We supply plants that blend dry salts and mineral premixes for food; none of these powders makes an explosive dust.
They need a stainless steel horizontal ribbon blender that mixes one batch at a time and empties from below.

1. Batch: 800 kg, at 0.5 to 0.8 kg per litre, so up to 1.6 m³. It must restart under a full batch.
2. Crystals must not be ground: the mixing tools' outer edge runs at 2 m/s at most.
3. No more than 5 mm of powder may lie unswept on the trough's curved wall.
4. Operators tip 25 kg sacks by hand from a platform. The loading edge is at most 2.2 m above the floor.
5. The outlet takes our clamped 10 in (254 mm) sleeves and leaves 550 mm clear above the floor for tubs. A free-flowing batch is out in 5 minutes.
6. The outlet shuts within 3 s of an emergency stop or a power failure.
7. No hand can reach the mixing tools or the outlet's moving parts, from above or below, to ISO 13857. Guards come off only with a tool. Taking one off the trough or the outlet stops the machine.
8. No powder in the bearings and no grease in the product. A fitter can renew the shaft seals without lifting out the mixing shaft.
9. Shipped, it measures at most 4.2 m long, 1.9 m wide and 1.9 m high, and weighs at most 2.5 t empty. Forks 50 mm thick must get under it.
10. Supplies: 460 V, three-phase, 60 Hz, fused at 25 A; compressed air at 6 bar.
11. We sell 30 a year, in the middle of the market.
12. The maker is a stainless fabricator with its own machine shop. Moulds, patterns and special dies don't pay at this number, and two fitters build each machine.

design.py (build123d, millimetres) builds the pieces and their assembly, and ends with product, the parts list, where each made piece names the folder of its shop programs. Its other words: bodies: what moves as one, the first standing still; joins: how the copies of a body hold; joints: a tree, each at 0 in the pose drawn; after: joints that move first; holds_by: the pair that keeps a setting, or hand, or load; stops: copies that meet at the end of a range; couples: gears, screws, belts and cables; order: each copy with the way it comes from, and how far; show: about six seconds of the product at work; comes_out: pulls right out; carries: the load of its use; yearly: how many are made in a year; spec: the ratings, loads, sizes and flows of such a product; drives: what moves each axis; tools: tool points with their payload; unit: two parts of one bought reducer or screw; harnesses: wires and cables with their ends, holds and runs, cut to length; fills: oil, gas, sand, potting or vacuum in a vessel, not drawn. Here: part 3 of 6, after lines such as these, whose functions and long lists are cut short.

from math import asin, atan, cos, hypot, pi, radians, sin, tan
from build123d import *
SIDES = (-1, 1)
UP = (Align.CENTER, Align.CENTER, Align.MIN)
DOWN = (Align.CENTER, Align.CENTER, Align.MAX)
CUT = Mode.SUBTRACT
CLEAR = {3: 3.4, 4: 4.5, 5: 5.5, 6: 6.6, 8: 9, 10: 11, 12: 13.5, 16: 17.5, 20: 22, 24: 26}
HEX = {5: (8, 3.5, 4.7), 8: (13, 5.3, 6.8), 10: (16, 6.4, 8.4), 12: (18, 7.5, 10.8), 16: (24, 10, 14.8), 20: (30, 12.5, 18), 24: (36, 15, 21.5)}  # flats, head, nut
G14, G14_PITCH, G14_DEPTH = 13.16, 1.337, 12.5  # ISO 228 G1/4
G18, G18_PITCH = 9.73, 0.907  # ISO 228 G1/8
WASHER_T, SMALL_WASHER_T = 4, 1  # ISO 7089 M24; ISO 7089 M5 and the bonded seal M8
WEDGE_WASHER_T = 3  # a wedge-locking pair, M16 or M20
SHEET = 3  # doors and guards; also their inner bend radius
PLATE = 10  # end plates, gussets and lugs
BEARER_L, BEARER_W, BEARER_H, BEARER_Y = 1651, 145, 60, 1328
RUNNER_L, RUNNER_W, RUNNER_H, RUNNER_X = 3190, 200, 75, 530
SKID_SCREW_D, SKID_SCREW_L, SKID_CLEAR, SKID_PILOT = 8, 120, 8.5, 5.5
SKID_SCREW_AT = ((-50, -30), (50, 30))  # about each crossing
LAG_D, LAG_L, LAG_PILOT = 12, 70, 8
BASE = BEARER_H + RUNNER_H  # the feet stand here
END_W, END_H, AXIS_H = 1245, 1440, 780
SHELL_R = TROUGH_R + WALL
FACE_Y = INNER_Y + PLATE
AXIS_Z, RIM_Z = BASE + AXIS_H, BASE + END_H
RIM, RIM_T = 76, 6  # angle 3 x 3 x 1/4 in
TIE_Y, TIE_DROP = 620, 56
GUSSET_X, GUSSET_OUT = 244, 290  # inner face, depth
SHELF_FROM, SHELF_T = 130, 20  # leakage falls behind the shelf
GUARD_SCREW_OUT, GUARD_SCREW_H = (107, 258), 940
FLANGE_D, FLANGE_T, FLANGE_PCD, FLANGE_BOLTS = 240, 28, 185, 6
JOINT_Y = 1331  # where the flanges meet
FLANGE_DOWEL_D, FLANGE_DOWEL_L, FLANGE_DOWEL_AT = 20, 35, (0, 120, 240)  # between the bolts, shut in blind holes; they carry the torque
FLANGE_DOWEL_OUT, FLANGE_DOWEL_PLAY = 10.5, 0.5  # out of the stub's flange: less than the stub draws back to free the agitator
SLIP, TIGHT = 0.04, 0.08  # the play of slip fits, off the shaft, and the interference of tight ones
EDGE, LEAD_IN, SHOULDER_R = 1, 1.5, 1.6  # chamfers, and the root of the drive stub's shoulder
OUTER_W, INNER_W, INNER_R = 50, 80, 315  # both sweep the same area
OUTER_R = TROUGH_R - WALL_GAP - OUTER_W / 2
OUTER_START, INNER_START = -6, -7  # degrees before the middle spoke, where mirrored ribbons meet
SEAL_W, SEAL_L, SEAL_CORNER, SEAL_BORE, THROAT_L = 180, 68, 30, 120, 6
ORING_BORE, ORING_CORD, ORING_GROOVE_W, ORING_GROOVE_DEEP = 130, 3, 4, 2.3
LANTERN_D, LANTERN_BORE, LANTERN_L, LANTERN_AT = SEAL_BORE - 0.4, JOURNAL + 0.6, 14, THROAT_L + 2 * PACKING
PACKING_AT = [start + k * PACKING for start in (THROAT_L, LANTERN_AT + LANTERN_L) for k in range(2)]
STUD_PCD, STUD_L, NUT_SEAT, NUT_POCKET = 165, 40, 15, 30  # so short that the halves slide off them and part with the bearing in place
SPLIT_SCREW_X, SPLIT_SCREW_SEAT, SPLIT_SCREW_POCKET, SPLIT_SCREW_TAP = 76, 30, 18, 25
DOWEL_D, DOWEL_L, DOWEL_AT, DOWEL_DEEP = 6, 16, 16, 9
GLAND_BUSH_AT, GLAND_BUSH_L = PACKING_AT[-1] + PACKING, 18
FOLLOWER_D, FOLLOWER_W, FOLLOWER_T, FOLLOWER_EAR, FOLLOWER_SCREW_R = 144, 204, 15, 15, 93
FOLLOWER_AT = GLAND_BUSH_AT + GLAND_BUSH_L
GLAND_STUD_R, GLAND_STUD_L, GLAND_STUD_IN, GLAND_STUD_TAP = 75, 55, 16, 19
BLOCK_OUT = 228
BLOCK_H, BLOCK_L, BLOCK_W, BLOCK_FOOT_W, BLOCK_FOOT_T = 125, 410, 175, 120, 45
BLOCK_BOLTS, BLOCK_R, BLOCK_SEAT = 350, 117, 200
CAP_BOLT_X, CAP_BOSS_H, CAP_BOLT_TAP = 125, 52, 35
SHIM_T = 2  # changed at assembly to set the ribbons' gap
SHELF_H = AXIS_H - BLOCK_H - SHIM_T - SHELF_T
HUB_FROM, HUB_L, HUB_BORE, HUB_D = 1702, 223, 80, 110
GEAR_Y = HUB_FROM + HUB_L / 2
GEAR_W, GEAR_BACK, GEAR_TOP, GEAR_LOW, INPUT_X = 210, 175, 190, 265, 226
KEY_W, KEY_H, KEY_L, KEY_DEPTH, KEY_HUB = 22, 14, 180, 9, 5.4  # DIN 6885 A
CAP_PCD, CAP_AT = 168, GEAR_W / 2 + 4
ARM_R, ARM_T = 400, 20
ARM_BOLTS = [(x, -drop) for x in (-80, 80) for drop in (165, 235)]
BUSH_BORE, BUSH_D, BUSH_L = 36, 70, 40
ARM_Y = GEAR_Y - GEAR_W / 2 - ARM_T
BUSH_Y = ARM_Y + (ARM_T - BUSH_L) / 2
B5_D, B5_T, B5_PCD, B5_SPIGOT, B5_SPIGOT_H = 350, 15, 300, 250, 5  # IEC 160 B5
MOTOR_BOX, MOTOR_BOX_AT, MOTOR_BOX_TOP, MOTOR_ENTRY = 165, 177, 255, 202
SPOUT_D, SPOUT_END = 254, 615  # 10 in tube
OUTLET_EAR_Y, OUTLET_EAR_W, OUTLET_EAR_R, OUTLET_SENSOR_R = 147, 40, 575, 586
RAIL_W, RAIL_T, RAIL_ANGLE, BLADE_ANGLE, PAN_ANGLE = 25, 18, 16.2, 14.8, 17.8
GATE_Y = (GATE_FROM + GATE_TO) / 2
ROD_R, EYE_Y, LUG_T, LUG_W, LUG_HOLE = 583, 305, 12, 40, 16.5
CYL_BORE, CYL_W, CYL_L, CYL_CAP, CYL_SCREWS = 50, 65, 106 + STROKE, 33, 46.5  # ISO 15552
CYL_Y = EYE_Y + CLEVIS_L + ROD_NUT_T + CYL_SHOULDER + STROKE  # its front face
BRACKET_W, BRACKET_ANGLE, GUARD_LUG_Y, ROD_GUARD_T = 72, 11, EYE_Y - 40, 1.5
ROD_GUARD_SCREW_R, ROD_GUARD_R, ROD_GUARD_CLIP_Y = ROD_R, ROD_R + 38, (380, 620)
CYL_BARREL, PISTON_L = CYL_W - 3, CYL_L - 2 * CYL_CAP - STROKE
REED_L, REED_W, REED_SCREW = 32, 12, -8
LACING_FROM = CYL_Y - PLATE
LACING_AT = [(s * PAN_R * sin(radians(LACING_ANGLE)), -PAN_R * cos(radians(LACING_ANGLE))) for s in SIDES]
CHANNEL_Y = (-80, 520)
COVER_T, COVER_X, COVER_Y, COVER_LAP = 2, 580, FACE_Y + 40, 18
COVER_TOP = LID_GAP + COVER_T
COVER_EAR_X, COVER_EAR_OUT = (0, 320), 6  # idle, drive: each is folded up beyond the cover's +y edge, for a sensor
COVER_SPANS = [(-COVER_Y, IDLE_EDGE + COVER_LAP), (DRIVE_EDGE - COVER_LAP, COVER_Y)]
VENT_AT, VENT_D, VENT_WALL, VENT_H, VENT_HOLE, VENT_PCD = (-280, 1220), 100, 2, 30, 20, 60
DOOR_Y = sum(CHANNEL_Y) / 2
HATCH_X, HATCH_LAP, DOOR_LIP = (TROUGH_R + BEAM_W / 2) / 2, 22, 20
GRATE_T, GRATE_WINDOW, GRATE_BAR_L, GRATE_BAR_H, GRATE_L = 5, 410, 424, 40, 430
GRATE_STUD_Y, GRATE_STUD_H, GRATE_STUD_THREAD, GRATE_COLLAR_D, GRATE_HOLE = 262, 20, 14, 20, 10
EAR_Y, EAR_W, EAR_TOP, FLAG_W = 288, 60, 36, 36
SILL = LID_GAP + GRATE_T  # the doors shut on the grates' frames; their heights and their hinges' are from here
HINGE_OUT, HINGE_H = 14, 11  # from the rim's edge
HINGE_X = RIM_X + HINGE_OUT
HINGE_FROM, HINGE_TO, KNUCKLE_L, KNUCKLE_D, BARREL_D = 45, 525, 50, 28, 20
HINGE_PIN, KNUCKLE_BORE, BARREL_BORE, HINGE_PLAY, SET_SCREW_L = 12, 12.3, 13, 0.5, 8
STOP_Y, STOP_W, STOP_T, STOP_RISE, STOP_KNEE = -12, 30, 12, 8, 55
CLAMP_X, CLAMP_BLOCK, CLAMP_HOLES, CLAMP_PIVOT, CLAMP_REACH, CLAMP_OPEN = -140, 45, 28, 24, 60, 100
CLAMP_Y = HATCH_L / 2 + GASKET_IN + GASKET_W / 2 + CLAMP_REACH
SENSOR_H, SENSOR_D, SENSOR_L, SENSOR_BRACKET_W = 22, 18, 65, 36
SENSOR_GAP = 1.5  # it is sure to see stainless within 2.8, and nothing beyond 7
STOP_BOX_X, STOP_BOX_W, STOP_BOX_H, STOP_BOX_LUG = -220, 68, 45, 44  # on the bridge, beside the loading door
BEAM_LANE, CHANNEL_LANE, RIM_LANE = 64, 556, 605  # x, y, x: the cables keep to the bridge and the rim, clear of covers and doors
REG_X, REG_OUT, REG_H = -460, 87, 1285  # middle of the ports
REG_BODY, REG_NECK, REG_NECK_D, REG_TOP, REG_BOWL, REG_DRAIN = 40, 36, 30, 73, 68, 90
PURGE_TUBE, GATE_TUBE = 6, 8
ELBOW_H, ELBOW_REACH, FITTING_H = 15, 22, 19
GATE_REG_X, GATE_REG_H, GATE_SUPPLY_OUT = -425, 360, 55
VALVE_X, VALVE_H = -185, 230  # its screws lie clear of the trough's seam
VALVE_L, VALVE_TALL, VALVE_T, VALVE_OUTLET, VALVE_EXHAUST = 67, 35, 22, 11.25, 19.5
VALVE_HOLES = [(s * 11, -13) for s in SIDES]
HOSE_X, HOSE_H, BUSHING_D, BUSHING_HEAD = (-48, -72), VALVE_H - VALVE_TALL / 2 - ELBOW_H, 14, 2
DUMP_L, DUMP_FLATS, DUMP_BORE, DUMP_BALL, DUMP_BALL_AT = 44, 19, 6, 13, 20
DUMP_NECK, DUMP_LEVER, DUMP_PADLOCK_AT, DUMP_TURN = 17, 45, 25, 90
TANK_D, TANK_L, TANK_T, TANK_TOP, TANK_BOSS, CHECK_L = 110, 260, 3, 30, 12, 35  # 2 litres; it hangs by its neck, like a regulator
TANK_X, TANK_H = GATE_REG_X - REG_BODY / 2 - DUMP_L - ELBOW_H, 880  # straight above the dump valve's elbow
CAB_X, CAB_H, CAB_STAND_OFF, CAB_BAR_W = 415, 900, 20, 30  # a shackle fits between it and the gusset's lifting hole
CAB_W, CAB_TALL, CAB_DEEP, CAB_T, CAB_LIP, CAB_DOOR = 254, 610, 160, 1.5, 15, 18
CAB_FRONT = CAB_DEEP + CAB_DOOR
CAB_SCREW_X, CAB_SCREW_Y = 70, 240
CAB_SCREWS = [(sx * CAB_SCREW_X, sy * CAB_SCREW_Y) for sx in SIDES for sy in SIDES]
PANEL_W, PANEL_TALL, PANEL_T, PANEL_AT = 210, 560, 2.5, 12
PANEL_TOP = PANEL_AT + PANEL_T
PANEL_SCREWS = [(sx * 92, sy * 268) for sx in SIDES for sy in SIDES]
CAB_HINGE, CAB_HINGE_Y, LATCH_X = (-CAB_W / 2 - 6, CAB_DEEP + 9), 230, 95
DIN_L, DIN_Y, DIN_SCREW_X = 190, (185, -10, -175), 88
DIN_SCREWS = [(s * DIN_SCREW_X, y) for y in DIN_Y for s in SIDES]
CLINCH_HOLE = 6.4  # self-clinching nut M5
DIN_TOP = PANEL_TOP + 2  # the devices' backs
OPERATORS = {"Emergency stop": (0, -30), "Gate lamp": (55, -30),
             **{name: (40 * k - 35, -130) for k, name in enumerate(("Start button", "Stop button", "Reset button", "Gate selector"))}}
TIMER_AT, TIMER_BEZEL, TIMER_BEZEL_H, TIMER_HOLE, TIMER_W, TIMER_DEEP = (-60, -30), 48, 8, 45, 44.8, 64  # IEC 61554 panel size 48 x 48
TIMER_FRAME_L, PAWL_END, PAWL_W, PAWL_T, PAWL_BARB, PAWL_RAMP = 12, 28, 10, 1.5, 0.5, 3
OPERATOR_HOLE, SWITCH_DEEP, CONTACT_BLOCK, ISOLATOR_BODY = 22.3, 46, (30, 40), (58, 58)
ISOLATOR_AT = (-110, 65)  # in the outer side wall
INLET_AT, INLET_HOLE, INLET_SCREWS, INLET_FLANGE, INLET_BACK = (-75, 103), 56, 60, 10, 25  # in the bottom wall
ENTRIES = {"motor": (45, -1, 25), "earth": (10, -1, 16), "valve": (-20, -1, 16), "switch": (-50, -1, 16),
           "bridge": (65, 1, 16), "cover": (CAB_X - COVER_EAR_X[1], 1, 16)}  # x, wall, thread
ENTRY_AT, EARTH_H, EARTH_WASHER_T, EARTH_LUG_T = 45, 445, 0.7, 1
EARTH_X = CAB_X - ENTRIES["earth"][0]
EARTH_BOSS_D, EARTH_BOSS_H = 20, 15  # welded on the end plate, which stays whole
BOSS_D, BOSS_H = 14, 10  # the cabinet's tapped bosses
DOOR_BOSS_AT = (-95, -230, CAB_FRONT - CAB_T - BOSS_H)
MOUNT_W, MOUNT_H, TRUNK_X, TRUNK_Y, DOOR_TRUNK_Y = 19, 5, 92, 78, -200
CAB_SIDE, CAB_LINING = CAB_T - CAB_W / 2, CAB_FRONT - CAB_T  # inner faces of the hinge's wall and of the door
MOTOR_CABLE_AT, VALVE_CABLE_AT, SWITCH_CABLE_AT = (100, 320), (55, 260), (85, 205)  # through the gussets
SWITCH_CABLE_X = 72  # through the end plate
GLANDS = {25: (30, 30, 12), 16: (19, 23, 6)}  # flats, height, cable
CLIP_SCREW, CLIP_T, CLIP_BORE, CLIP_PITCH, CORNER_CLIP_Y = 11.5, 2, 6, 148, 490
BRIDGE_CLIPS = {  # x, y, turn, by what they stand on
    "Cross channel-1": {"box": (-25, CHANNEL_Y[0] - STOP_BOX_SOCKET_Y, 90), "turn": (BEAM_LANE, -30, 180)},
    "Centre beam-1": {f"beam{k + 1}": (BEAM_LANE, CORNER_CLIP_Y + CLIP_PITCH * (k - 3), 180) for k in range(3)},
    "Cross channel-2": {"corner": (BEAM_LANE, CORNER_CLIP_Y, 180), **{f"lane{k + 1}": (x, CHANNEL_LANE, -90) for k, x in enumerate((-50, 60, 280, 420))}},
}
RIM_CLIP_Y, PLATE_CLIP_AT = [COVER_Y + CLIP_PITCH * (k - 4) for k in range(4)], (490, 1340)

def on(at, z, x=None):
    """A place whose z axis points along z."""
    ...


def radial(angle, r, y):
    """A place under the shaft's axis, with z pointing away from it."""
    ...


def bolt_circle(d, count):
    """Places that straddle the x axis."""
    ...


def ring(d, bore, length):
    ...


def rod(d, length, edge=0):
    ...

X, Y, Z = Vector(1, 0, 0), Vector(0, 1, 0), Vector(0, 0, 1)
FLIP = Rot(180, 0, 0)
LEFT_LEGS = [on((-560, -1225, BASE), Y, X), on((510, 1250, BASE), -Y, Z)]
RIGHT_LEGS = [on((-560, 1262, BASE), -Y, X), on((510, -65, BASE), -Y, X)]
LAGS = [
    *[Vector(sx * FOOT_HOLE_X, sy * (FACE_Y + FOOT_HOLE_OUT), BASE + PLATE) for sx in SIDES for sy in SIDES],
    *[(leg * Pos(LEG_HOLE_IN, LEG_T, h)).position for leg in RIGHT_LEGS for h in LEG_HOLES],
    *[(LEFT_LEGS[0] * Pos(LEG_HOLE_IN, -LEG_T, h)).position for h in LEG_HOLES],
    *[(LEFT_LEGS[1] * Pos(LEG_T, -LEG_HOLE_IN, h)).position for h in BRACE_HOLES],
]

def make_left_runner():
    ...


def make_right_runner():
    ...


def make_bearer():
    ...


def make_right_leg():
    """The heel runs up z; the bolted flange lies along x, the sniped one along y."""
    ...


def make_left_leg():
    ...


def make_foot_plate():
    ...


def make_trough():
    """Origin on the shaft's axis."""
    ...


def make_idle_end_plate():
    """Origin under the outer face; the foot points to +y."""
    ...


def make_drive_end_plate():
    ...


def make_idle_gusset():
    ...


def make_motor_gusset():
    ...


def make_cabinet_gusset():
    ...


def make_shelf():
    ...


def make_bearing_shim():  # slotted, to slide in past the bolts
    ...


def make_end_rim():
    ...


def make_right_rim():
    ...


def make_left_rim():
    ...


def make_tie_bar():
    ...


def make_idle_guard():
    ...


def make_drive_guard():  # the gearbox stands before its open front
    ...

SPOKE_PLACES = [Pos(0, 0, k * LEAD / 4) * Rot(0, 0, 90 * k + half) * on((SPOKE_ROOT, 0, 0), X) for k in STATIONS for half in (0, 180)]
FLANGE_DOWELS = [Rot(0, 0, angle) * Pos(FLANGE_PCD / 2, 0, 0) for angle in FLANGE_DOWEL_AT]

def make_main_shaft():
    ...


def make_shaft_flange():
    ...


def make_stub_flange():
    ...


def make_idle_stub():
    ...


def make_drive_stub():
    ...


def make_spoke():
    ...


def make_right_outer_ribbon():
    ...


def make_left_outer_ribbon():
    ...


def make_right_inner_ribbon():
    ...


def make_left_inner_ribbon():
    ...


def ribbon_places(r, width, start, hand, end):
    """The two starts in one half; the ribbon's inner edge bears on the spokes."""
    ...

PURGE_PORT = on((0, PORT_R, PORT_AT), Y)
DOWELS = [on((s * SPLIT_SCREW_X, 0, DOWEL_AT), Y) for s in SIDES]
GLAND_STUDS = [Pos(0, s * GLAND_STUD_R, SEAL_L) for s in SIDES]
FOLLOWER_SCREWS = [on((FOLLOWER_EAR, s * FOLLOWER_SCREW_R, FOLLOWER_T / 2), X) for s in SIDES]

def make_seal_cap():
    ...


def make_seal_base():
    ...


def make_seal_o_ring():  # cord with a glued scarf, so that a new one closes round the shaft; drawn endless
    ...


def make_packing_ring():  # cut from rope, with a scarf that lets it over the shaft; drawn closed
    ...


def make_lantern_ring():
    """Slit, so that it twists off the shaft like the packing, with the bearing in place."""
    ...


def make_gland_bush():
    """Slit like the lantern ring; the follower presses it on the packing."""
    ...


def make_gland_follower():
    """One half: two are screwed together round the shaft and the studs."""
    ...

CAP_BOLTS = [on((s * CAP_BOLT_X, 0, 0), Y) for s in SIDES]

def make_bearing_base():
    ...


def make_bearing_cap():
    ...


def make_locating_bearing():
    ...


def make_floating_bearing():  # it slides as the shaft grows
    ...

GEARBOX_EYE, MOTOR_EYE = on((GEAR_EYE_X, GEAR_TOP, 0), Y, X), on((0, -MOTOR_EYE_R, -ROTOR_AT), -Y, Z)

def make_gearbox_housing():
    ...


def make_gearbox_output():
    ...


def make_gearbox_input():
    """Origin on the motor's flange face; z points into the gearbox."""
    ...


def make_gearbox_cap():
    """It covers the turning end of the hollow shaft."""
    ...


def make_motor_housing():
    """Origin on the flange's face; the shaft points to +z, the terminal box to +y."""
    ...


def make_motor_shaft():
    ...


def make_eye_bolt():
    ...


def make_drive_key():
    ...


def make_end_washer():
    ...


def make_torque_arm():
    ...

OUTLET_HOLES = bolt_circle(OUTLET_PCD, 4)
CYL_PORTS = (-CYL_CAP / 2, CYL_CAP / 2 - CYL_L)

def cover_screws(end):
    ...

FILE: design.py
def air_stud(d=G14, flats=16):
    """The thread and hexagon of a fitting, seated on z = 0."""
    with BuildPart() as p:
        with BuildSketch():
            RegularPolygon(flats / 2, 6, major_radius=False)
        extrude(amount=5.5)
        Cylinder(d / 2, 7, align=DOWN)
    return p.part


def push_in_elbow(tube, needle=False):
    r = tube / 2 + 3.5
    with BuildPart() as p:
        add(air_stud())
        Cylinder(r + 0.3, ELBOW_H + r + 1, align=UP)
        fillet(p.edges().group_by(Axis.Z)[-1], 1)
        if needle:
            Cylinder(4, ELBOW_H + r + 6, align=UP)
        with Locations(on((0, 0, ELBOW_H), X)):
            Cylinder(r, ELBOW_REACH - 2.5, align=UP)
            Cylinder(r - 1.5, ELBOW_REACH, align=UP)  # release collar
            Cylinder(tube / 2 - 1, ELBOW_REACH, align=UP, mode=CUT)
        with Locations((0, 0, ELBOW_H + tube / 2)):
            Cylinder(tube / 2 - 0.5, 2 * ELBOW_H, align=DOWN, mode=CUT)
    return p.part


def push_in_fitting(tube):
    with BuildPart() as p:
        add(air_stud())
        Cylinder(tube / 2 + 3, FITTING_H - 2.5, align=UP)
        Cylinder(tube / 2 + 2, FITTING_H, align=UP)  # release collar
        Hole(tube / 2 - 1)
    return p.part


def make_air_plug():
    with BuildPart() as p:
        add(air_stud())
        Cylinder(6, 14, align=UP)
        Cylinder(4, 28, align=UP)
        with Locations((0, 0, 18)):
            Cylinder(5.5, 3, align=UP)
        Hole(2.5)
    return p.part


DUMP_STEM = on((0, 0, DUMP_BALL_AT), X, Z)


def make_dump_valve():  # the air enters at +z
    with BuildPart() as p:
        add(air_stud())
        with BuildSketch():
            RegularPolygon(DUMP_FLATS / 2, 6, major_radius=False, rotation=30)
        extrude(amount=DUMP_L)
        with BuildSketch(Plane(DUMP_STEM).offset(DUMP_NECK)):  # padlock tab
            with Locations((0, DUMP_PADLOCK_AT / 2)):
                SlotCenterToCenter(DUMP_PADLOCK_AT, 12, rotation=90)
            with Locations((0, DUMP_PADLOCK_AT)):
                Circle(3.5, mode=CUT)
        extrude(amount=-2)
        with Locations(DUMP_STEM):
            Cylinder(5, DUMP_NECK, align=UP)
            Cylinder(3.05, DUMP_NECK, align=UP, mode=CUT)
            Sphere(DUMP_BALL / 2 + 0.05, mode=CUT)
        Hole(DUMP_BORE / 2)
        with Locations((0, 0, DUMP_L)):
            Cylinder(G14 / 2, G14_DEPTH, align=DOWN, mode=CUT)
        with Locations(on(DUMP_STEM.position, Y)):  # vent
            Cylinder(1, DUMP_FLATS, align=UP, mode=CUT)
    return p.part


def make_dump_lever():  # open; a quarter turn shuts the supply off and vents the gate's lines
    with BuildPart() as p:
        with BuildSketch(Plane(DUMP_STEM).offset(DUMP_NECK + 0.2)):
            with Locations((DUMP_LEVER / 2, 0)):
                SlotCenterToCenter(DUMP_LEVER, 12)
            with Locations((DUMP_PADLOCK_AT, 0)):
                Circle(3.5, mode=CUT)
        extrude(amount=3)
        with Locations(DUMP_STEM):
            Cylinder(3, DUMP_NECK + 5, align=UP)
            Sphere(DUMP_BALL / 2)
        Cylinder(DUMP_BORE / 2, DUMP_L, align=UP, mode=CUT)
        with Locations(on(DUMP_STEM.position, -Y)):
            Cylinder(1, DUMP_BALL, align=UP, mode=CUT)
    return p.part


def make_air_tank():
    """Origin as a regulator's, with the same neck; the air enters at the top."""
    neck, low = REG_NECK + 10, TANK_TOP - TANK_L
    with BuildPart() as p:
        with Locations((0, 0, TANK_TOP)):
            Cylinder(TANK_D / 2, TANK_L, align=DOWN)
        fillet(p.edges().filter_by(GeomType.CIRCLE), 5)
        with Locations((0, 0, TANK_TOP)):
            Cylinder(19, REG_NECK - TANK_TOP, align=UP)
            Cylinder(REG_NECK_D / 2, neck - TANK_TOP, align=UP)
        with Locations((0, 0, low)):
            Cylinder(12, TANK_BOSS, align=DOWN)
        with Locations((0, 0, TANK_TOP - TANK_T)):
            Cylinder(TANK_D / 2 - TANK_T, TANK_L - 2 * TANK_T, align=DOWN, mode=CUT)
        with Locations((0, 0, neck)):
            Cylinder(G14 / 2, G14_DEPTH, align=DOWN, mode=CUT)
            Cylinder(3, 25, align=DOWN, mode=CUT)
        with Locations((0, 0, low - TANK_BOSS)):
            Cylinder(G14 / 2, G14_DEPTH, align=UP, mode=CUT)
            Cylinder(3, 25, align=UP, mode=CUT)
    return p.part


def make_check_valve():  # the air enters at +z; its poppet is not drawn
    with BuildPart() as p:
        add(air_stud())
        with BuildSketch():
            RegularPolygon(DUMP_FLATS / 2, 6, major_radius=False)
        extrude(amount=CHECK_L)
        Hole(DUMP_BORE / 2)
        with Locations((0, 0, CHECK_L)):
            Cylinder(G14 / 2, G14_DEPTH, align=DOWN, mode=CUT)
    return p.part


def make_silencer():
    with BuildPart() as p:
        add(air_stud(G18, 12))
        Cone(5.5, 4, 20, align=UP)
    return p.part


VALVE_OUTLETS = [on((s * VALVE_OUTLET, VALVE_TALL / 2, VALVE_T / 2), Y, Z) for s in SIDES]
VALVE_SUPPLY = on((0, -VALVE_TALL / 2, VALVE_T / 2), -Y, Z)
VALVE_EXHAUSTS = [on((s * VALVE_EXHAUST, -VALVE_TALL / 2, VALVE_T / 2), -Y, Z) for s in SIDES]
COIL_LEAD = (VALVE_L / 2 + 51, VALVE_H - VALVE_CABLE_AT[1], VALVE_T / 2)


def make_gate_valve():  # it lies on z = 0, the spool along x
    with BuildPart() as p:
        Box(VALVE_L, VALVE_TALL, VALVE_T, align=UP)
        with Locations(*VALVE_HOLES):
            Hole(4.3 / 2)
        with Locations(VALVE_SUPPLY, *VALVE_OUTLETS):
            Cylinder(G14 / 2, 10, align=DOWN, mode=CUT)
        with Locations(*VALVE_EXHAUSTS):
            Cylinder(G18 / 2, 10, align=DOWN, mode=CUT)
    return p.part


def make_valve_coil():  # pilot block with its coil and plug
    with BuildPart() as p:
        with Locations((VALVE_L / 2, 0, VALVE_T / 2)):
            Box(43, 32, VALVE_T - 1, align=(Align.MIN, Align.CENTER, Align.CENTER))
            with Locations((15, -16)):
                Box(28, 26, VALVE_T - 2, align=(Align.MIN, Align.MAX, Align.CENTER))
        with Locations(on(COIL_LEAD, X)):
            Cylinder(8, 8, align=DOWN)
    return p.part


def make_tube_bushing():  # four barbed fingers catch behind the plate
    r = BUSHING_D / 2
    with BuildPart() as p:
        with BuildSketch(Plane.XZ):
            Polygon((r - 1, 0), (r - 1, -PLATE - 3), (r - 0.4, -PLATE - 3), (r + 0.5, -PLATE - 0.3), (r, -PLATE - 0.3), (r, 0), align=None)
        revolve(axis=Axis.Z)
        with PolarLocations(r, 4):
            Box(r, 3, 2 * PLATE, align=DOWN, mode=CUT)
        Cylinder(r + 2, BUSHING_HEAD, align=UP)
        Hole(GATE_TUBE / 2)
    return p.part


# ---- Starter cabinet: origin in the middle of its back, z toward the door, +y up

INLET_SEAT = on((INLET_AT[0], -CAB_TALL / 2, INLET_AT[1]), -Y, Z)
INLET_HOLES = [Pos(sx * INLET_SCREWS / 2, sy * INLET_SCREWS / 2, 0) * FLIP for sx in SIDES for sy in SIDES]
ISOLATOR_SEAT = on((-CAB_W / 2, *ISOLATOR_AT), -X, Z)


def entry(name):
    x, wall, _ = ENTRIES[name]
    return on((x, wall * CAB_TALL / 2, ENTRY_AT), wall * Y, X)


def make_cabinet_case():
    with BuildPart() as p:
        Box(CAB_W, CAB_TALL, CAB_DEEP, align=UP)
        with Locations((0, 0, CAB_T)):
            Box(CAB_W - 2 * CAB_T, CAB_TALL - 2 * CAB_T, CAB_DEEP - 2 * CAB_T, align=UP, mode=CUT)
            Box(CAB_W - 2 * CAB_LIP, CAB_TALL - 2 * CAB_LIP, CAB_DEEP, align=UP, mode=CUT)
        with Locations(*[(x, y, PANEL_AT) for x, y in PANEL_SCREWS]):
            Cylinder(BOSS_D / 2, PANEL_AT, align=DOWN)
            Cylinder(6 / 2, BOSS_H, align=DOWN, mode=CUT)
        with Locations(*CAB_SCREWS):
            Cylinder(CLEAR[8] / 2, CAB_T, align=UP, mode=CUT)
        for name, (_, _, d) in ENTRIES.items():
            with Locations(entry(name)):
                Cylinder(d / 2 + 0.2, CAB_T, align=DOWN, mode=CUT)
        with Locations(INLET_SEAT):
            Cylinder(INLET_HOLE / 2, CAB_T, align=DOWN, mode=CUT)
            with Locations(*INLET_HOLES):
                Cylinder(CLEAR[5] / 2, CAB_T, align=UP, mode=CUT)
        with Locations(ISOLATOR_SEAT):
            Cylinder(OPERATOR_HOLE / 2, CAB_T, align=DOWN, mode=CUT)
        for s in SIDES:  # hinge lugs and pins
            with Locations(on((CAB_HINGE[0], s * (CAB_HINGE_Y + 20.2), CAB_HINGE[1]), s * Y, Z)):
                Cylinder(5, 15, align=UP)
                Cylinder(2.5, 35, align=DOWN)
            with Locations((CAB_HINGE[0], s * (CAB_HINGE_Y + 27.7), CAB_HINGE[1])):
                Box(6, 15, 30, align=DOWN)
                with Locations((2, 0, -15)):
                    Box(10, 15, 15, align=DOWN)
    return p.part


def make_cabinet_door():
    with BuildPart() as p:
        with Locations((0, 0, CAB_DEEP)):
            Box(CAB_W, CAB_TALL, CAB_DOOR, align=UP)
            Box(CAB_W - 2 * CAB_T, CAB_TALL - 2 * CAB_T, CAB_DOOR - CAB_T, align=UP, mode=CUT)
        with Locations(*[on((CAB_HINGE[0], s * CAB_HINGE_Y, CAB_HINGE[1]), Y, X) for s in SIDES]):
            Cylinder(5, 40)
            Box(7, 4, 40, align=(Align.MIN, Align.CENTER, Align.CENTER))
            Cylinder(2.55, 40, mode=CUT)
        with Locations(*[(x, y, CAB_FRONT) for x, y in OPERATORS.values()]):
            Cylinder(OPERATOR_HOLE / 2, CAB_T, align=DOWN, mode=CUT)
        with Locations((*TIMER_AT, CAB_FRONT)):
            Box(TIMER_HOLE, TIMER_HOLE, CAB_T, align=DOWN, mode=CUT)
        with Locations((LATCH_X, 0, CAB_FRONT)):  # latch housing
            Cylinder(11, CAB_DOOR, align=DOWN)
            Cylinder(6.05, CAB_DOOR, align=DOWN, mode=CUT)
        with Locations(DOOR_BOSS_AT):  # earth boss
            Cylinder(BOSS_D / 2, BOSS_H, align=UP)
            Cylinder(6 / 2, BOSS_H, align=UP, mode=CUT)
    return p.part


def make_cabinet_latch():
    cam = CAB_DOOR + CAB_T
    with BuildPart() as p:
        Cylinder(12, 5, align=UP)
        Box(8, 8, 12, align=UP)  # square for the key
        Cylinder(6, cam, align=DOWN)
        with Locations((9, 0, -cam)):
            Box(36, 16, 3, align=DOWN)
    return p.part


def make_mounting_plate():
    with BuildPart() as p:
        with BuildSketch():
            RectangleRounded(PANEL_W, PANEL_TALL, 5)
            with Locations(*PANEL_SCREWS):
                Circle(CLEAR[6] / 2, mode=CUT)
            with Locations(*DIN_SCREWS):
                Circle(CLINCH_HOLE / 2, mode=CUT)
        extrude(amount=PANEL_T)
    return p.part


def make_din_rail():
    """EN 60715, 35 x 7.5."""
    with BuildPart() as p:
        Box(DIN_L, 27, 7.5, align=UP)
        with Locations((0, 0, 7.5)):
            Box(DIN_L, 35, 1, align=DOWN)
            Box(DIN_L, 25, 6.5, align=DOWN, mode=CUT)
        with GridLocations(2 * DIN_SCREW_X, 1, 2, 1):
            Hole(CLEAR[5] / 2)
    return p.part


# Rail devices: width, height, depth, height of the front, depth of the shoulders
DEVICES = {
    "Control breaker": (35.6, 85, 68, 45, 44),
    "Power supply": (40, 125, 113, 110, 100),
    "Gate relay": (22.5, 90, 75, 45, 55),
    "Safety relay": (45, 100, 115, 80, 95),
    "Motor breaker": (53.4, 85, 68, 45, 44),
    "Contactor": (45, 85, 97, 51, 68),
    "Overload relay": (45, 85, 85, 51, 60),
    "Terminal": (6.2, 47.7, 42, 33.4, 31.5),
    "Earth terminal": (10.2, 47.7, 42, 33.4, 31.5),
    "End clip": (9.5, 46, 28, 30, 18),
}
ROWS = [["End clip", *row, "End clip"] for row in (
    ["Control breaker", "Power supply", "Gate relay", "Safety relay"], ["Motor breaker", "Contactor", "Contactor"],
    ["Terminal"] * 7 + ["Earth terminal"] * 4 + ["Overload relay"])]


def rail_device(width, height, depth, nose, shoulder):
    with BuildPart() as p:
        Box(width, height, shoulder + 5.5, align=UP)
        Box(width, nose, depth + 5.5, align=UP)
        Box(width, 32, 5.5, align=UP, mode=CUT)
        with Locations((0, 0, 5.5)):
            Box(width, 35.2, 1.2, align=DOWN, mode=CUT)
    return p.part


def operator(kind):
    """The head of a 22 mm device, seated on z = 0."""
    with BuildPart() as p:
        Cylinder(29.5 / 2, 11, align=UP)
        if kind == "mushroom":
            with Locations((0, 0, 20)):
                Cylinder(20, 19, align=UP)
            fillet(p.edges().group_by(Axis.Z)[-1], 8)
            Cylinder(10, 20, align=UP)
        elif kind == "button":
            Cylinder(11, 13, align=UP)
        elif kind == "lamp":
            Cylinder(12, 17, align=UP)
            fillet(p.edges().group_by(Axis.Z)[-1], 4)
        else:
            Box(8, 28, 27, align=UP)
        if kind == "isolator":
            Box(64, 64, 6, align=UP)
        Cylinder(22 / 2, 14, align=DOWN)
    return p.part


def contact_block(width, height):
    with BuildPart() as p:
        Box(width, height, SWITCH_DEEP, align=DOWN)
        Cylinder(22 / 2, 14, align=DOWN, mode=CUT)
    return p.part


def make_timer():
    """Its bezel is seated on z = 0, with the display above four keys."""
    with BuildPart() as p:
        Box(TIMER_BEZEL, TIMER_BEZEL, TIMER_BEZEL_H, align=UP)
        chamfer(p.edges().group_by(Axis.Z)[-1], EDGE)
        with Locations((0, 7, TIMER_BEZEL_H)):
            Box(36, 22, 0.5, align=DOWN, mode=CUT)
        with Locations((0, -14, TIMER_BEZEL_H)), GridLocations(9.5, 1, 4, 1):
            Box(7, 8, 1, align=UP)
        Box(TIMER_W, TIMER_W, TIMER_DEEP, align=DOWN)
        with Locations(*[(0, s * TIMER_W / 2, -CAB_T - PAWL_END) for s in SIDES]):  # notches for the frame's pawls
            Box(PAWL_W + 1, 2 * PAWL_BARB, PAWL_RAMP, align=UP, mode=CUT)
    return p.part


def make_timer_frame():
    """It is pushed along the timer's case until it holds the door against the bezel, and its two pawls catch."""
    r = TIMER_W / 2
    with BuildPart() as p:
        Box(TIMER_BEZEL, TIMER_BEZEL + 10, TIMER_FRAME_L, align=DOWN)
        Box(TIMER_HOLE, TIMER_HOLE, TIMER_FRAME_L, align=DOWN, mode=CUT)
        with BuildSketch(Plane.YZ):
            Polygon((r, -TIMER_FRAME_L), (r, PAWL_RAMP - PAWL_END), (r - PAWL_BARB, -PAWL_END), (r + PAWL_T, -PAWL_END), (r + PAWL_T, -TIMER_FRAME_L), align=None)
            mirror(about=Plane.YZ)
        extrude(amount=PAWL_W / 2, both=True)
    return p.part


def make_supply_inlet():
    """IEC 60309, 32 A, three poles and earth."""
    with BuildPart() as p:
        with BuildSketch():
            RectangleRounded(75, 75, 6)
        extrude(amount=INLET_FLANGE)
        Cylinder(57.3 / 2, 70, align=UP)
        Cylinder(INLET_HOLE / 2 - 0.5, INLET_BACK, align=DOWN)
        with Locations((0, 0, 24)):
            Cylinder(25, 46, align=UP, mode=CUT)
            with PolarLocations(15.15, 4):
                Cylinder(3, 45, align=UP)
        with Locations(*INLET_HOLES):
            Cylinder(CLEAR[5] / 2, INLET_FLANGE, align=DOWN, mode=CUT)
    return p.part


def cable_gland(d):
    flats, height, cable = GLANDS[d]
    with BuildPart() as p:
        Cylinder(flats / 2 - 0.5, height, align=UP)
        fillet(p.edges().group_by(Axis.Z)[-1], flats / 5)
        with BuildSketch(Plane.XY, Plane.XY.offset(height / 3)):
            RegularPolygon(flats / 2, 6, major_radius=False)
        extrude(amount=height / 4)
        Cylinder(d / 2, 9, align=DOWN)
        Hole(cable / 2)
    return p.part


def make_cable_clip():
    """The cable runs along y; the stud is toward +x."""
    r = CLIP_BORE / 2
    with BuildPart() as p:
        with BuildSketch(Plane.XZ):
            Rectangle(CLIP_SCREW + 6, CLIP_T, align=Align.MIN)
            with Locations((0, r + CLIP_T)):
                Circle(r + CLIP_T)
                Circle(r, mode=CUT)
        extrude(amount=6, both=True)
        with Locations((CLIP_SCREW, 0)):
            Hole(7 / 2)
    return p.part


def make_tie_mount():
    with BuildPart() as p:
        Box(MOUNT_W, MOUNT_W, 2, align=UP)
        Box(11, 7, MOUNT_H, align=UP)
        with Locations((0, 0, 2)):
            Box(5, 7, 1.8, align=UP, mode=CUT)
    return p.part


def make_cabinet_bar():
    with BuildPart() as p:
        Box(2 * CAB_SCREW_X + 40, CAB_BAR_W, CAB_STAND_OFF, align=DOWN)
        with GridLocations(2 * CAB_SCREW_X, 1, 2, 1):
            Hole(8 / 2)
    return p.part


# ---- Standard fasteners

def hex_bolt(d, length):
    flats, head, _ = HEX[d]
    with BuildPart() as p:
        with BuildSketch():
            RegularPolygon(flats / 2, 6, major_radius=False)
        extrude(amount=head)
        Cylinder(d / 2, length, align=DOWN)
    return p.part


def hex_nut(d, height=None, flats=None):
    with BuildPart() as p:
        with BuildSketch():
            RegularPolygon((flats or HEX[d][0]) / 2, 6, major_radius=False)
            Circle(d / 2, mode=CUT)
        extrude(amount=height or HEX[d][2])
    return p.part


def lock_nut(d):
    flats, _, height = HEX[d]
    with BuildPart() as p:
        add(hex_nut(d))
        with Locations((0, 0, height)):
            Cone(0.47 * flats, 0.4 * flats, 0.3 * d, align=UP)
        Hole(d / 2)
    return p.part


def socket_screw(d, length, button=False):
    across_head, head, key = {5: (9.5, 2.75, 3), 6: (10.5, 3.3, 4)}[d] if button else {3: (5.5, 3, 2.5), 4: (7, 4, 3), 6: (10, 6, 5), 10: (16, 10, 8)}[d]
    with BuildPart() as p:
        Cylinder(across_head / 2, head, align=UP)
        fillet(p.edges().group_by(Axis.Z)[-1], head * (0.85 if button else 0.1))
        Cylinder(d / 2, length, align=DOWN)
        with BuildSketch(Plane.XY.offset(head)):
            RegularPolygon(key / 2, 6, major_radius=False)
        extrude(amount=-0.55 * head, mode=CUT)
    return p.part


def stud(d, length):
    with BuildPart() as p:
        Cylinder(d / 2, length, align=DOWN)
    return p.part


def make_weld_stud():
    """ISO 13918 PT M5 x 10."""
    with BuildPart() as p:
        Cylinder(5 / 2, 10, align=UP)
        Cylinder(6.5 / 2, 1, align=UP)
    return p.part


def make_clinch_nut():
    with BuildPart() as p:
        Cylinder(8.7 / 2, 2, align=UP)
        Cylinder(CLINCH_HOLE / 2, 0.9, align=DOWN)
        Hole(5 / 2)
    return p.part


def make_set_screw():
    with BuildPart() as p:
        Cylinder(6 / 2, SET_SCREW_L, align=DOWN)
        chamfer(p.edges().group_by(Axis.Z)[0], 1)
        with BuildSketch():
            RegularPolygon(3 / 2, 6, major_radius=False)
        extrude(amount=-3.5, mode=CUT)
    return p.part


def make_skid_screw():
    r = SKID_SCREW_D / 2
    with BuildPart() as p:
        with BuildSketch(Plane.XZ):
            Polygon((0, 0), (0, -SKID_SCREW_L), (0.3, -SKID_SCREW_L), (r, 2.4 * r - SKID_SCREW_L), (r, -r), (2 * r, 0), align=None)
        revolve(axis=Axis.Z)
    return p.part


def make_lag_screw():
    with BuildPart() as p:
        add(hex_bolt(LAG_D, LAG_L))
        chamfer(p.edges().group_by(Axis.Z)[0], 5)
        Cylinder(14, 2.5, align=UP)  # washer head
    return p.part


# ---- Places

ENDS = [Rot(0, 0, a) * Pos(0, FACE_Y, BASE) for a in (180, 0)]  # idle, drive
IDLE, DRIVE = ENDS
CENTRE, TOP = Pos(0, 0, AXIS_Z), Pos(0, 0, RIM_Z)
AGITATOR = on((0, 0, AXIS_Z), Y, Z)
STUBS = [AGITATOR * Rot(a, 0, 0) * Pos(0, 0, JOINT_Y) for a in (180, 0)]
FLANGE_BOLT_PLACES = [at * hole * Pos(0, 0, -FLANGE_T - WEDGE_WASHER_T) * FLIP for at in STUBS for hole in bolt_circle(FLANGE_PCD, FLANGE_BOLTS)]
FLANGE_DOWEL_PLACES = [at * hole * Pos(0, 0, -FLANGE_DOWEL_OUT) for at in STUBS for hole in FLANGE_DOWELS]
SEALS = [on((0, s * FACE_Y, AXIS_Z), s * Y, -s * Z) for s in SIDES]  # ports toward -x
SEAL_STUDS = [seal * at for seal in SEALS for at in bolt_circle(STUD_PCD, 4)]
SEAL_PORTS = [seal * PURGE_PORT for seal in SEALS]
GLAND_STUD_PLACES = [seal * at for seal in SEALS for at in GLAND_STUDS]
FOLLOWERS = [seal * Pos(0, 0, FOLLOWER_AT) * Rot(0, 0, half) for seal in SEALS for half in (0, 180)]
BLOCKS = [on((0, s * (FACE_Y + BLOCK_OUT), AXIS_Z), s * Y, -s * X) for s in SIDES]  # grease nipples outward, past the gussets

BLOCK_BOLT_PLACES = [end * Pos(s * BLOCK_BOLTS / 2, BLOCK_OUT, SHELF_H) for end in ENDS for s in SIDES]
BLOCK_GRIP = SHELF_T + SHIM_T + BLOCK_FOOT_T
SHAFT_LINE = on((0, 0, AXIS_Z), Y, -X)  # z along the shaft, y up
GEARBOX = SHAFT_LINE * Pos(0, 0, GEAR_Y)
END_BOLT = SHAFT_LINE * Pos(0, 0, HUB_FROM + HUB_L + PLATE + WEDGE_WASHER_T)
GEARBOX_CAP = GEARBOX * Pos(0, 0, CAP_AT)
MOTOR = on((-INPUT_X, GEAR_Y, AXIS_Z), X, -Y)  # terminal box underneath
MOTOR_BOLT_PLACES = [MOTOR * at * Pos(0, 0, -B5_T - WEDGE_WASHER_T) * FLIP for at in bolt_circle(B5_PCD, 4)]
ARM_BOLT_PLACES = [SHAFT_LINE * Pos(x, y, ARM_Y - WEDGE_WASHER_T) * FLIP for x, y in ARM_BOLTS]
MOTOR_GLAND = MOTOR * on((MOTOR_BOX / 2, MOTOR_ENTRY, -MOTOR_BOX_AT), X)
RAILS = [CENTRE * radial(s * RAIL_ANGLE, SHELL_R, GATE_Y) for s in SIDES]
CYLINDER = on((0, CYL_Y, AXIS_Z - ROD_R), -Y, Z)
GATE_SWITCH = CYLINDER * on((0, -CYL_BARREL / 2, -CYL_CAP - PISTON_L / 2), -Y, -Z)  # beside the piston, with the gate shut
SWITCH_SCREW = GATE_SWITCH * Pos(REED_SCREW, 0, 0)
LACING_RODS = [CENTRE * on((x, LACING_FROM, z), Y, -Z) for x, z in LACING_AT]
EYE = CYLINDER * Pos(0, 0, CYL_Y - EYE_Y)
CYLINDER_ELBOWS = [CYLINDER * on((0, CYL_W / 2, z), Y, -Z) for z in CYL_PORTS]
MOUTH = CENTRE * on((0, 0, -SPOUT_END), -Z, -X)
OUTLET_STUDS = [MOUTH * at for at in OUTLET_HOLES]
OUTLET_SENSOR = CENTRE * on((0, OUTLET_EAR_Y + SENSOR_GAP, -OUTLET_SENSOR_R), Y, X)
HATCHES = [TOP * Pos(s * HATCH_X, DOOR_Y, 0) for s in SIDES]  # for loading, and for looking in and washing from the other side
SILLS = [at * Pos(0, 0, SILL) for at in HATCHES]
HINGES = [at * Pos(HINGE_X - HATCH_X, -DOOR_Y, HINGE_H) for at in SILLS]
KNUCKLES = [at * on((0, y, 0), Y, X) for at in HINGES for y in (HINGE_FROM, HINGE_TO - KNUCKLE_L)]
STOP_ARM = HINGES[1] * Pos(0, STOP_Y, 0)
CLAMPS = [at * Pos(CLAMP_X, s * CLAMP_Y, 0) * Rot(0, 0, a) for at in SILLS for s, a in zip(SIDES, (0, 180))]
GRATE_STUDS = [at * Pos(0, s * GRATE_STUD_Y, 0) for at in HATCHES for s in SIDES]
SENSOR_BRACKETS = [*[at * Pos(EAR_W / 2 + GRATE_T + SENSOR_GAP, EAR_Y - FLAG_W / 2, 0) * Rot(0, 0, -90) for at in HATCHES],
                   *[TOP * Pos(x, end + COVER_EAR_OUT + SENSOR_GAP, 0) for x, (_, end) in zip(COVER_EAR_X, COVER_SPANS)]]
SENSORS = [at * on((0, 0, SENSOR_H), Y, X) for at in SENSOR_BRACKETS]
GRATE_SENSORS, COVER_SENSORS = SENSORS[:2], SENSORS[2:]
COVER_SCREWS = [[TOP * Pos(x, y, 0) for x, y in cover_screws(end)] for end in SIDES]
VENT = TOP * Pos(*VENT_AT, COVER_TOP)
STOP_BOX = TOP * Pos(STOP_BOX_X, CHANNEL_Y[0], 0)
CLIP_SEATS = {  # by what their studs are welded to
    **{base: {name: TOP * Pos(x, y, 0) * Rot(0, 0, turn) for name, (x, y, turn) in clips.items()} for base, clips in BRIDGE_CLIPS.items()},
    "Rod guard-1": {f"guard{k + 1}": CENTRE * on((BRACKET_W / 2 + ROD_GUARD_T, y, -OUTLET_SENSOR_R), X, -Z) for k, y in enumerate(ROD_GUARD_CLIP_Y)},
    "Right rim-1": {f"rim{k + 1}": TOP * Pos(RIM_LANE, y, 0) * Rot(0, 0, 180) for k, y in enumerate(RIM_CLIP_Y)},
    "End rim-2": {"edge": TOP * Pos(RIM_LANE, COVER_Y, 0) * Rot(0, 0, 180)},
    "Drive end plate-1": {"plate": DRIVE * on((PLATE_CLIP_AT[0], 0, PLATE_CLIP_AT[1]), Y, Z)},
}
CLIPS = {name: at for seats in CLIP_SEATS.values() for name, at in seats.items()}
STUD_SEATS = [*[("Cross channel-1", STOP_BOX * Pos(s * STOP_BOX_LUG, 0, 0)) for s in SIDES],
              *[(base, at * Pos(CLIP_SCREW, 0, 0)) for base, seats in CLIP_SEATS.items() for at in seats.values()]]
WELD_STUDS = [at for _, at in STUD_SEATS]
REGULATORS = [IDLE * Pos(-REG_X, REG_OUT, REG_H), DRIVE * Pos(REG_X, REG_OUT, REG_H), DRIVE * Pos(GATE_REG_X, REG_OUT, GATE_REG_H)]
OUTLET_SIDES = (-1, 1, 1)
REG_OUTLETS = [reg * on(s * REG_BODY / 2 * X, s * X, -Z) for reg, s in zip(REGULATORS, OUTLET_SIDES)]
REG_INLETS = [reg * on(-s * REG_BODY / 2 * X, -s * X, Y) for reg, s in zip(REGULATORS, OUTLET_SIDES)]
DUMP_VALVE = REG_INLETS[2]
DUMP_ELBOW = DUMP_VALVE * Pos(0, 0, DUMP_L) * Rot(0, 0, -90)  # it points up
TANK = DRIVE * Pos(TANK_X, REG_OUT, TANK_H)
TANK_OUTLET = TANK * Pos(0, 0, TANK_TOP - TANK_L - TANK_BOSS) * FLIP
CHECK_VALVE = TANK * Pos(0, 0, REG_NECK + 10)
AIR_PLUGS = [*REG_INLETS[:2], CHECK_VALVE * Pos(0, 0, CHECK_L)]
GAUGES = [reg * on(REG_BODY / 2 * Y, Y, -X) for reg in REGULATORS]
VALVE = DRIVE * on((VALVE_X, 0, VALVE_H), Y, X)
BUSHINGS = [*[DRIVE * on((x, 0, HOSE_H), Y) for x in HOSE_X], DRIVE * on((-GUSSET_X - PLATE, GATE_SUPPLY_OUT, GATE_REG_H), -X)]
CABINET = DRIVE * on((CAB_X, CAB_STAND_OFF, CAB_H), Y, -X)
INLET, ISOLATOR = CABINET * INLET_SEAT, CABINET * ISOLATOR_SEAT
TIMER = CABINET * Pos(*TIMER_AT, CAB_FRONT)
EARTH_SEATS = [DRIVE * on((EARTH_X, EARTH_BOSS_H, EARTH_H), Y), CABINET * on(DOOR_BOSS_AT, -Z)]
MOUNT_SEATS = {  # by what they are stuck to; the wires run along each one's x
    "Mounting plate-1": {"t1": on((-50, TRUNK_Y, PANEL_TOP), Z, X), "t2": on((-10, TRUNK_Y, PANEL_TOP), Z, X),
                         "t3": on((TRUNK_X, 25, PANEL_TOP), Z, Y), "t4": on((TRUNK_X, -80, PANEL_TOP), Z, Y),
                         "t5": on((TRUNK_X, 145, PANEL_TOP), Z, Y), "t6": on((55, 265, PANEL_TOP), Z, X)},
    "Cabinet case-1": {"w1": on((CAB_SIDE, 100, 70), X, Z), "w2": on((CAB_SIDE, 30, 120), X, Y), "feed": on((CAB_SIDE, 52, 70), X, Y)},
    "Cabinet door-1": {"d1": on((-95, -140, CAB_LINING), -Z, Y), "d2": on((-65, DOOR_TRUNK_Y, CAB_LINING), -Z, X),
                       "d3": on((15, DOOR_TRUNK_Y, CAB_LINING), -Z, X), "d4": on((-35, -95, CAB_LINING), -Z, X)},
}
TIE_MOUNTS = {name: CABINET * at for seats in MOUNT_SEATS.values() for name, at in seats.items()}
GUSSET_GLANDS = [DRIVE * on((s * (GUSSET_X + PLATE), *at), s * X) for s, at in ((-1, MOTOR_CABLE_AT), (1, MOTOR_CABLE_AT), (1, VALVE_CABLE_AT), (1, SWITCH_CABLE_AT))]
PLATE_GLAND = DRIVE * on((SWITCH_CABLE_X, 0, HOSE_H), Y)


def rail_places(name):
    """Each row stands close packed in the middle of its rail."""
    places = []
    for row, y in zip(ROWS, DIN_Y):
        widths = [DEVICES[device][0] for device in row]
        places += [CABINET * Pos(sum(widths[:k]) + (widths[k] - sum(widths)) / 2, y, DIN_TOP) for k, device in enumerate(row) if device == name]
    return places


def on_door(name, depth=0):
    return CABINET * Pos(*OPERATORS[name], CAB_FRONT - depth)


if __name__ == "__main__":
    def each(piece, places):
        return [place * piece for place in places]

    def devices(name):
        return each(rail_device(*DEVICES[name]), rail_places(name))

    assembly = Compound(children=[
        CENTRE * make_trough(),  # Trough-1
        IDLE * make_idle_end_plate(),  # Idle end plate-1
        DRIVE * make_drive_end_plate(),  # Drive end plate-1
        TOP * Pos(-SHELL_R, 0, 0) * make_left_rim(),  # Left rim-1
        TOP * Pos(SHELL_R, 0, 0) * make_right_rim(),  # Right rim-1
        *each(make_end_rim(), [end * Pos(0, 0, END_H) for end in ENDS]),  # End rim
        *each(make_idle_gusset(), [IDLE * Pos(s * (GUSSET_X + PLATE / 2), 0, 0) for s in SIDES]),  # Idle gusset
        DRIVE * Pos(-GUSSET_X - PLATE / 2, 0, 0) * make_motor_gusset(),  # Motor gusset-1
        DRIVE * Pos(GUSSET_X + PLATE / 2, 0, 0) * make_cabinet_gusset(),  # Cabinet gusset-1
        *each(make_shelf(), [end * Pos(0, 0, SHELF_H) for end in ENDS]),  # Shelf
        *each(make_bearing_shim(), [end * Pos(0, BLOCK_OUT, SHELF_H + SHELF_T) for end in ENDS]),  # Bearing shim
        IDLE * make_idle_guard(),  # Idle guard-1
        DRIVE * make_drive_guard(),  # Drive guard-1
        *each(hex_bolt(8, 20), [end * on((s * (GUSSET_X - SHEET), out, GUARD_SCREW_H), -s * X) for end in ENDS for s in SIDES for out in GUARD_SCREW_OUT]),  # Guard screw
        *each(make_tie_bar(), [TOP * on((0, s * TIE_Y, -TIE_DROP), X) for s in SIDES]),  # Tie bar
        *each(hex_bolt(12, 35), [TOP * on((sx * (SHELL_R + RIM_T), sy * TIE_Y, -TIE_DROP), sx * X) for sx in SIDES for sy in SIDES]),  # Tie bolt

        *each(make_bearer(), [Pos(0, s * BEARER_Y, 0) for s in SIDES]),  # Bearer
        Pos(-RUNNER_X, 0, BEARER_H) * make_left_runner(),  # Left runner-1
        Pos(RUNNER_X, 0, BEARER_H) * make_right_runner(),  # Right runner-1
        *each(make_skid_screw(), [Pos(sx * RUNNER_X + x, sy * BEARER_Y + y, 0) * FLIP for sx in SIDES for sy in SIDES for x, y in SKID_SCREW_AT]),  # Skid screw
        *each(make_left_leg(), LEFT_LEGS),  # Left leg
        *each(make_right_leg(), RIGHT_LEGS),  # Right leg
        *each(make_foot_plate(), [leg * Rot(0, 0, -90) for leg in LEFT_LEGS] + RIGHT_LEGS),  # Foot plate
        *each(make_lag_screw(), [Pos(v) for v in LAGS]),  # Lag screw

        AGITATOR * make_main_shaft(),  # Main shaft-1
        *each(make_shaft_flange(), [at * Pos(0, 0, -FLANGE_T) for at in STUBS]),  # Shaft flange
        *each(make_spoke(), [AGITATOR * at for at in SPOKE_PLACES]),  # Spoke
        *each(make_right_outer_ribbon(), [AGITATOR * at for at in ribbon_places(OUTER_R, OUTER_W, OUTER_START, 1, 1)]),  # Right outer ribbon
        *each(make_left_outer_ribbon(), [AGITATOR * at for at in ribbon_places(OUTER_R, OUTER_W, OUTER_START, -1, -1)]),  # Left outer ribbon
        *each(make_right_inner_ribbon(), [AGITATOR * at for at in ribbon_places(INNER_R, INNER_W, INNER_START, 1, -1)]),  # Right inner ribbon
        *each(make_left_inner_ribbon(), [AGITATOR * at for at in ribbon_places(INNER_R, INNER_W, INNER_START, -1, 1)]),  # Left inner ribbon
        *each(make_stub_flange(), STUBS),  # Stub flange
        STUBS[0] * make_idle_stub(),  # Idle stub-1
        STUBS[1] * make_drive_stub(),  # Drive stub-1
        *each(rod(FLANGE_DOWEL_D, FLANGE_DOWEL_L, 2), FLANGE_DOWEL_PLACES),  # Flange dowel
        *each(hex_bolt(20, 55), FLANGE_BOLT_PLACES),  # Flange bolt
        *each(ring(30.7, 21.4, WEDGE_WASHER_T), [at * FLIP for at in (*FLANGE_BOLT_PLACES, END_BOLT)]),  # Wedge washer

        *each(stud(12, STUD_L), [at * Pos(0, 0, STUD_L - PLATE) for at in SEAL_STUDS]),  # Seal stud
        *each(make_seal_base(), SEALS),  # Seal base
        *each(make_seal_cap(), SEALS),  # Seal cap
        *each(rod(DOWEL_D, DOWEL_L, 0.6), [seal * at * Pos(0, 0, -DOWEL_L / 2) for seal in SEALS for at in DOWELS]),  # Seal dowel
        *each(make_seal_o_ring(), [seal * Pos(0, 0, ORING_GROOVE_DEEP / 2) for seal in SEALS]),  # Seal O-ring
        *each(socket_screw(10, 50), [seal * on((s * SPLIT_SCREW_X, SPLIT_SCREW_SEAT, SEAL_L / 2), Y) for seal in SEALS for s in SIDES]),  # Seal screw
        *each(hex_nut(12), [at * Pos(0, 0, NUT_SEAT) for at in SEAL_STUDS]),  # Housing nut
        *each(make_packing_ring(), [seal * Pos(0, 0, z) for seal in SEALS for z in PACKING_AT]),  # Packing ring
        *each(make_lantern_ring(), [seal * Pos(0, 0, LANTERN_AT) for seal in SEALS]),  # Lantern ring
        *each(stud(10, GLAND_STUD_L), [at * Pos(0, 0, GLAND_STUD_L - GLAND_STUD_IN) for at in GLAND_STUD_PLACES]),  # Gland stud
        *each(make_gland_bush(), [seal * Pos(0, 0, GLAND_BUSH_AT) for seal in SEALS]),  # Gland bush
        *each(make_gland_follower(), FOLLOWERS),  # Gland follower
        *each(socket_screw(6, 30), [at * FOLLOWER_SCREWS[0] for at in FOLLOWERS]),  # Follower screw
        *each(lock_nut(10), [at * Pos(0, 0, FOLLOWER_AT + FOLLOWER_T - SEAL_L) for at in GLAND_STUD_PLACES]),  # Follower nut
        *each(make_bearing_base(), BLOCKS),  # Bearing base
        *each(make_bearing_cap(), BLOCKS),  # Bearing cap
        *each(hex_bolt(20, 80), [block * at * Pos(0, 0, CAP_BOSS_H) for block in BLOCKS for at in CAP_BOLTS]),  # Bearing cap bolt
        BLOCKS[0] * make_floating_bearing(),  # Floating bearing-1
        BLOCKS[1] * make_locating_bearing(),  # Locating bearing-1
        *each(ring(44, 25, WASHER_T), [at * Pos(0, 0, BLOCK_GRIP) for at in BLOCK_BOLT_PLACES] + [SHAFT_LINE * Pos(0, -ARM_R, BUSH_Y + BUSH_L)]),  # Washer
        *each(hex_bolt(24, 110), [at * Pos(0, 0, BLOCK_GRIP + WASHER_T) for at in BLOCK_BOLT_PLACES]),  # Bearing bolt
        *each(lock_nut(24), [at * FLIP for at in BLOCK_BOLT_PLACES] + [SHAFT_LINE * Pos(0, -ARM_R, BUSH_Y + BUSH_L + WASHER_T)]),  # Lock nut

        GEARBOX * make_gearbox_housing(),  # Gearbox housing-1
        AGITATOR * Pos(0, 0, GEAR_Y) * make_gearbox_output(),  # Gearbox output-1
        MOTOR * make_gearbox_input(),  # Gearbox input-1
        GEARBOX_CAP * make_gearbox_cap(),  # Gearbox cap-1
        *each(socket_screw(6, 12, True), [GEARBOX_CAP * at * Pos(0, 0, 3) for at in bolt_circle(CAP_PCD, 4)]),  # Cap screw
        MOTOR * make_motor_housing(),  # Motor housing-1
        MOTOR * make_motor_shaft(),  # Motor shaft-1
        *each(hex_bolt(16, 35), MOTOR_BOLT_PLACES),  # Motor bolt
        *each(make_eye_bolt(), [GEARBOX * GEARBOX_EYE, MOTOR * MOTOR_EYE]),  # Eye bolt
        AGITATOR * on((HUB_BORE / 2 - KEY_DEPTH, 0, GEAR_Y), X, Z) * make_drive_key(),  # Drive key-1
        SHAFT_LINE * Pos(0, 0, HUB_FROM + HUB_L) * make_end_washer(),  # End washer-1
        END_BOLT * hex_bolt(20, 55),  # End bolt-1
        SHAFT_LINE * Pos(0, 0, ARM_Y) * make_torque_arm(),  # Torque arm-1
        *each(hex_bolt(16, 50), ARM_BOLT_PLACES),  # Arm bolt
        *each(ring(25.4, 17, WEDGE_WASHER_T), [at * FLIP for at in MOTOR_BOLT_PLACES + ARM_BOLT_PLACES]),  # Drive lock washer
        SHAFT_LINE * Pos(0, -ARM_R, BUSH_Y) * ring(BUSH_D + TIGHT, BUSH_BORE, BUSH_L),  # Torque bush-1
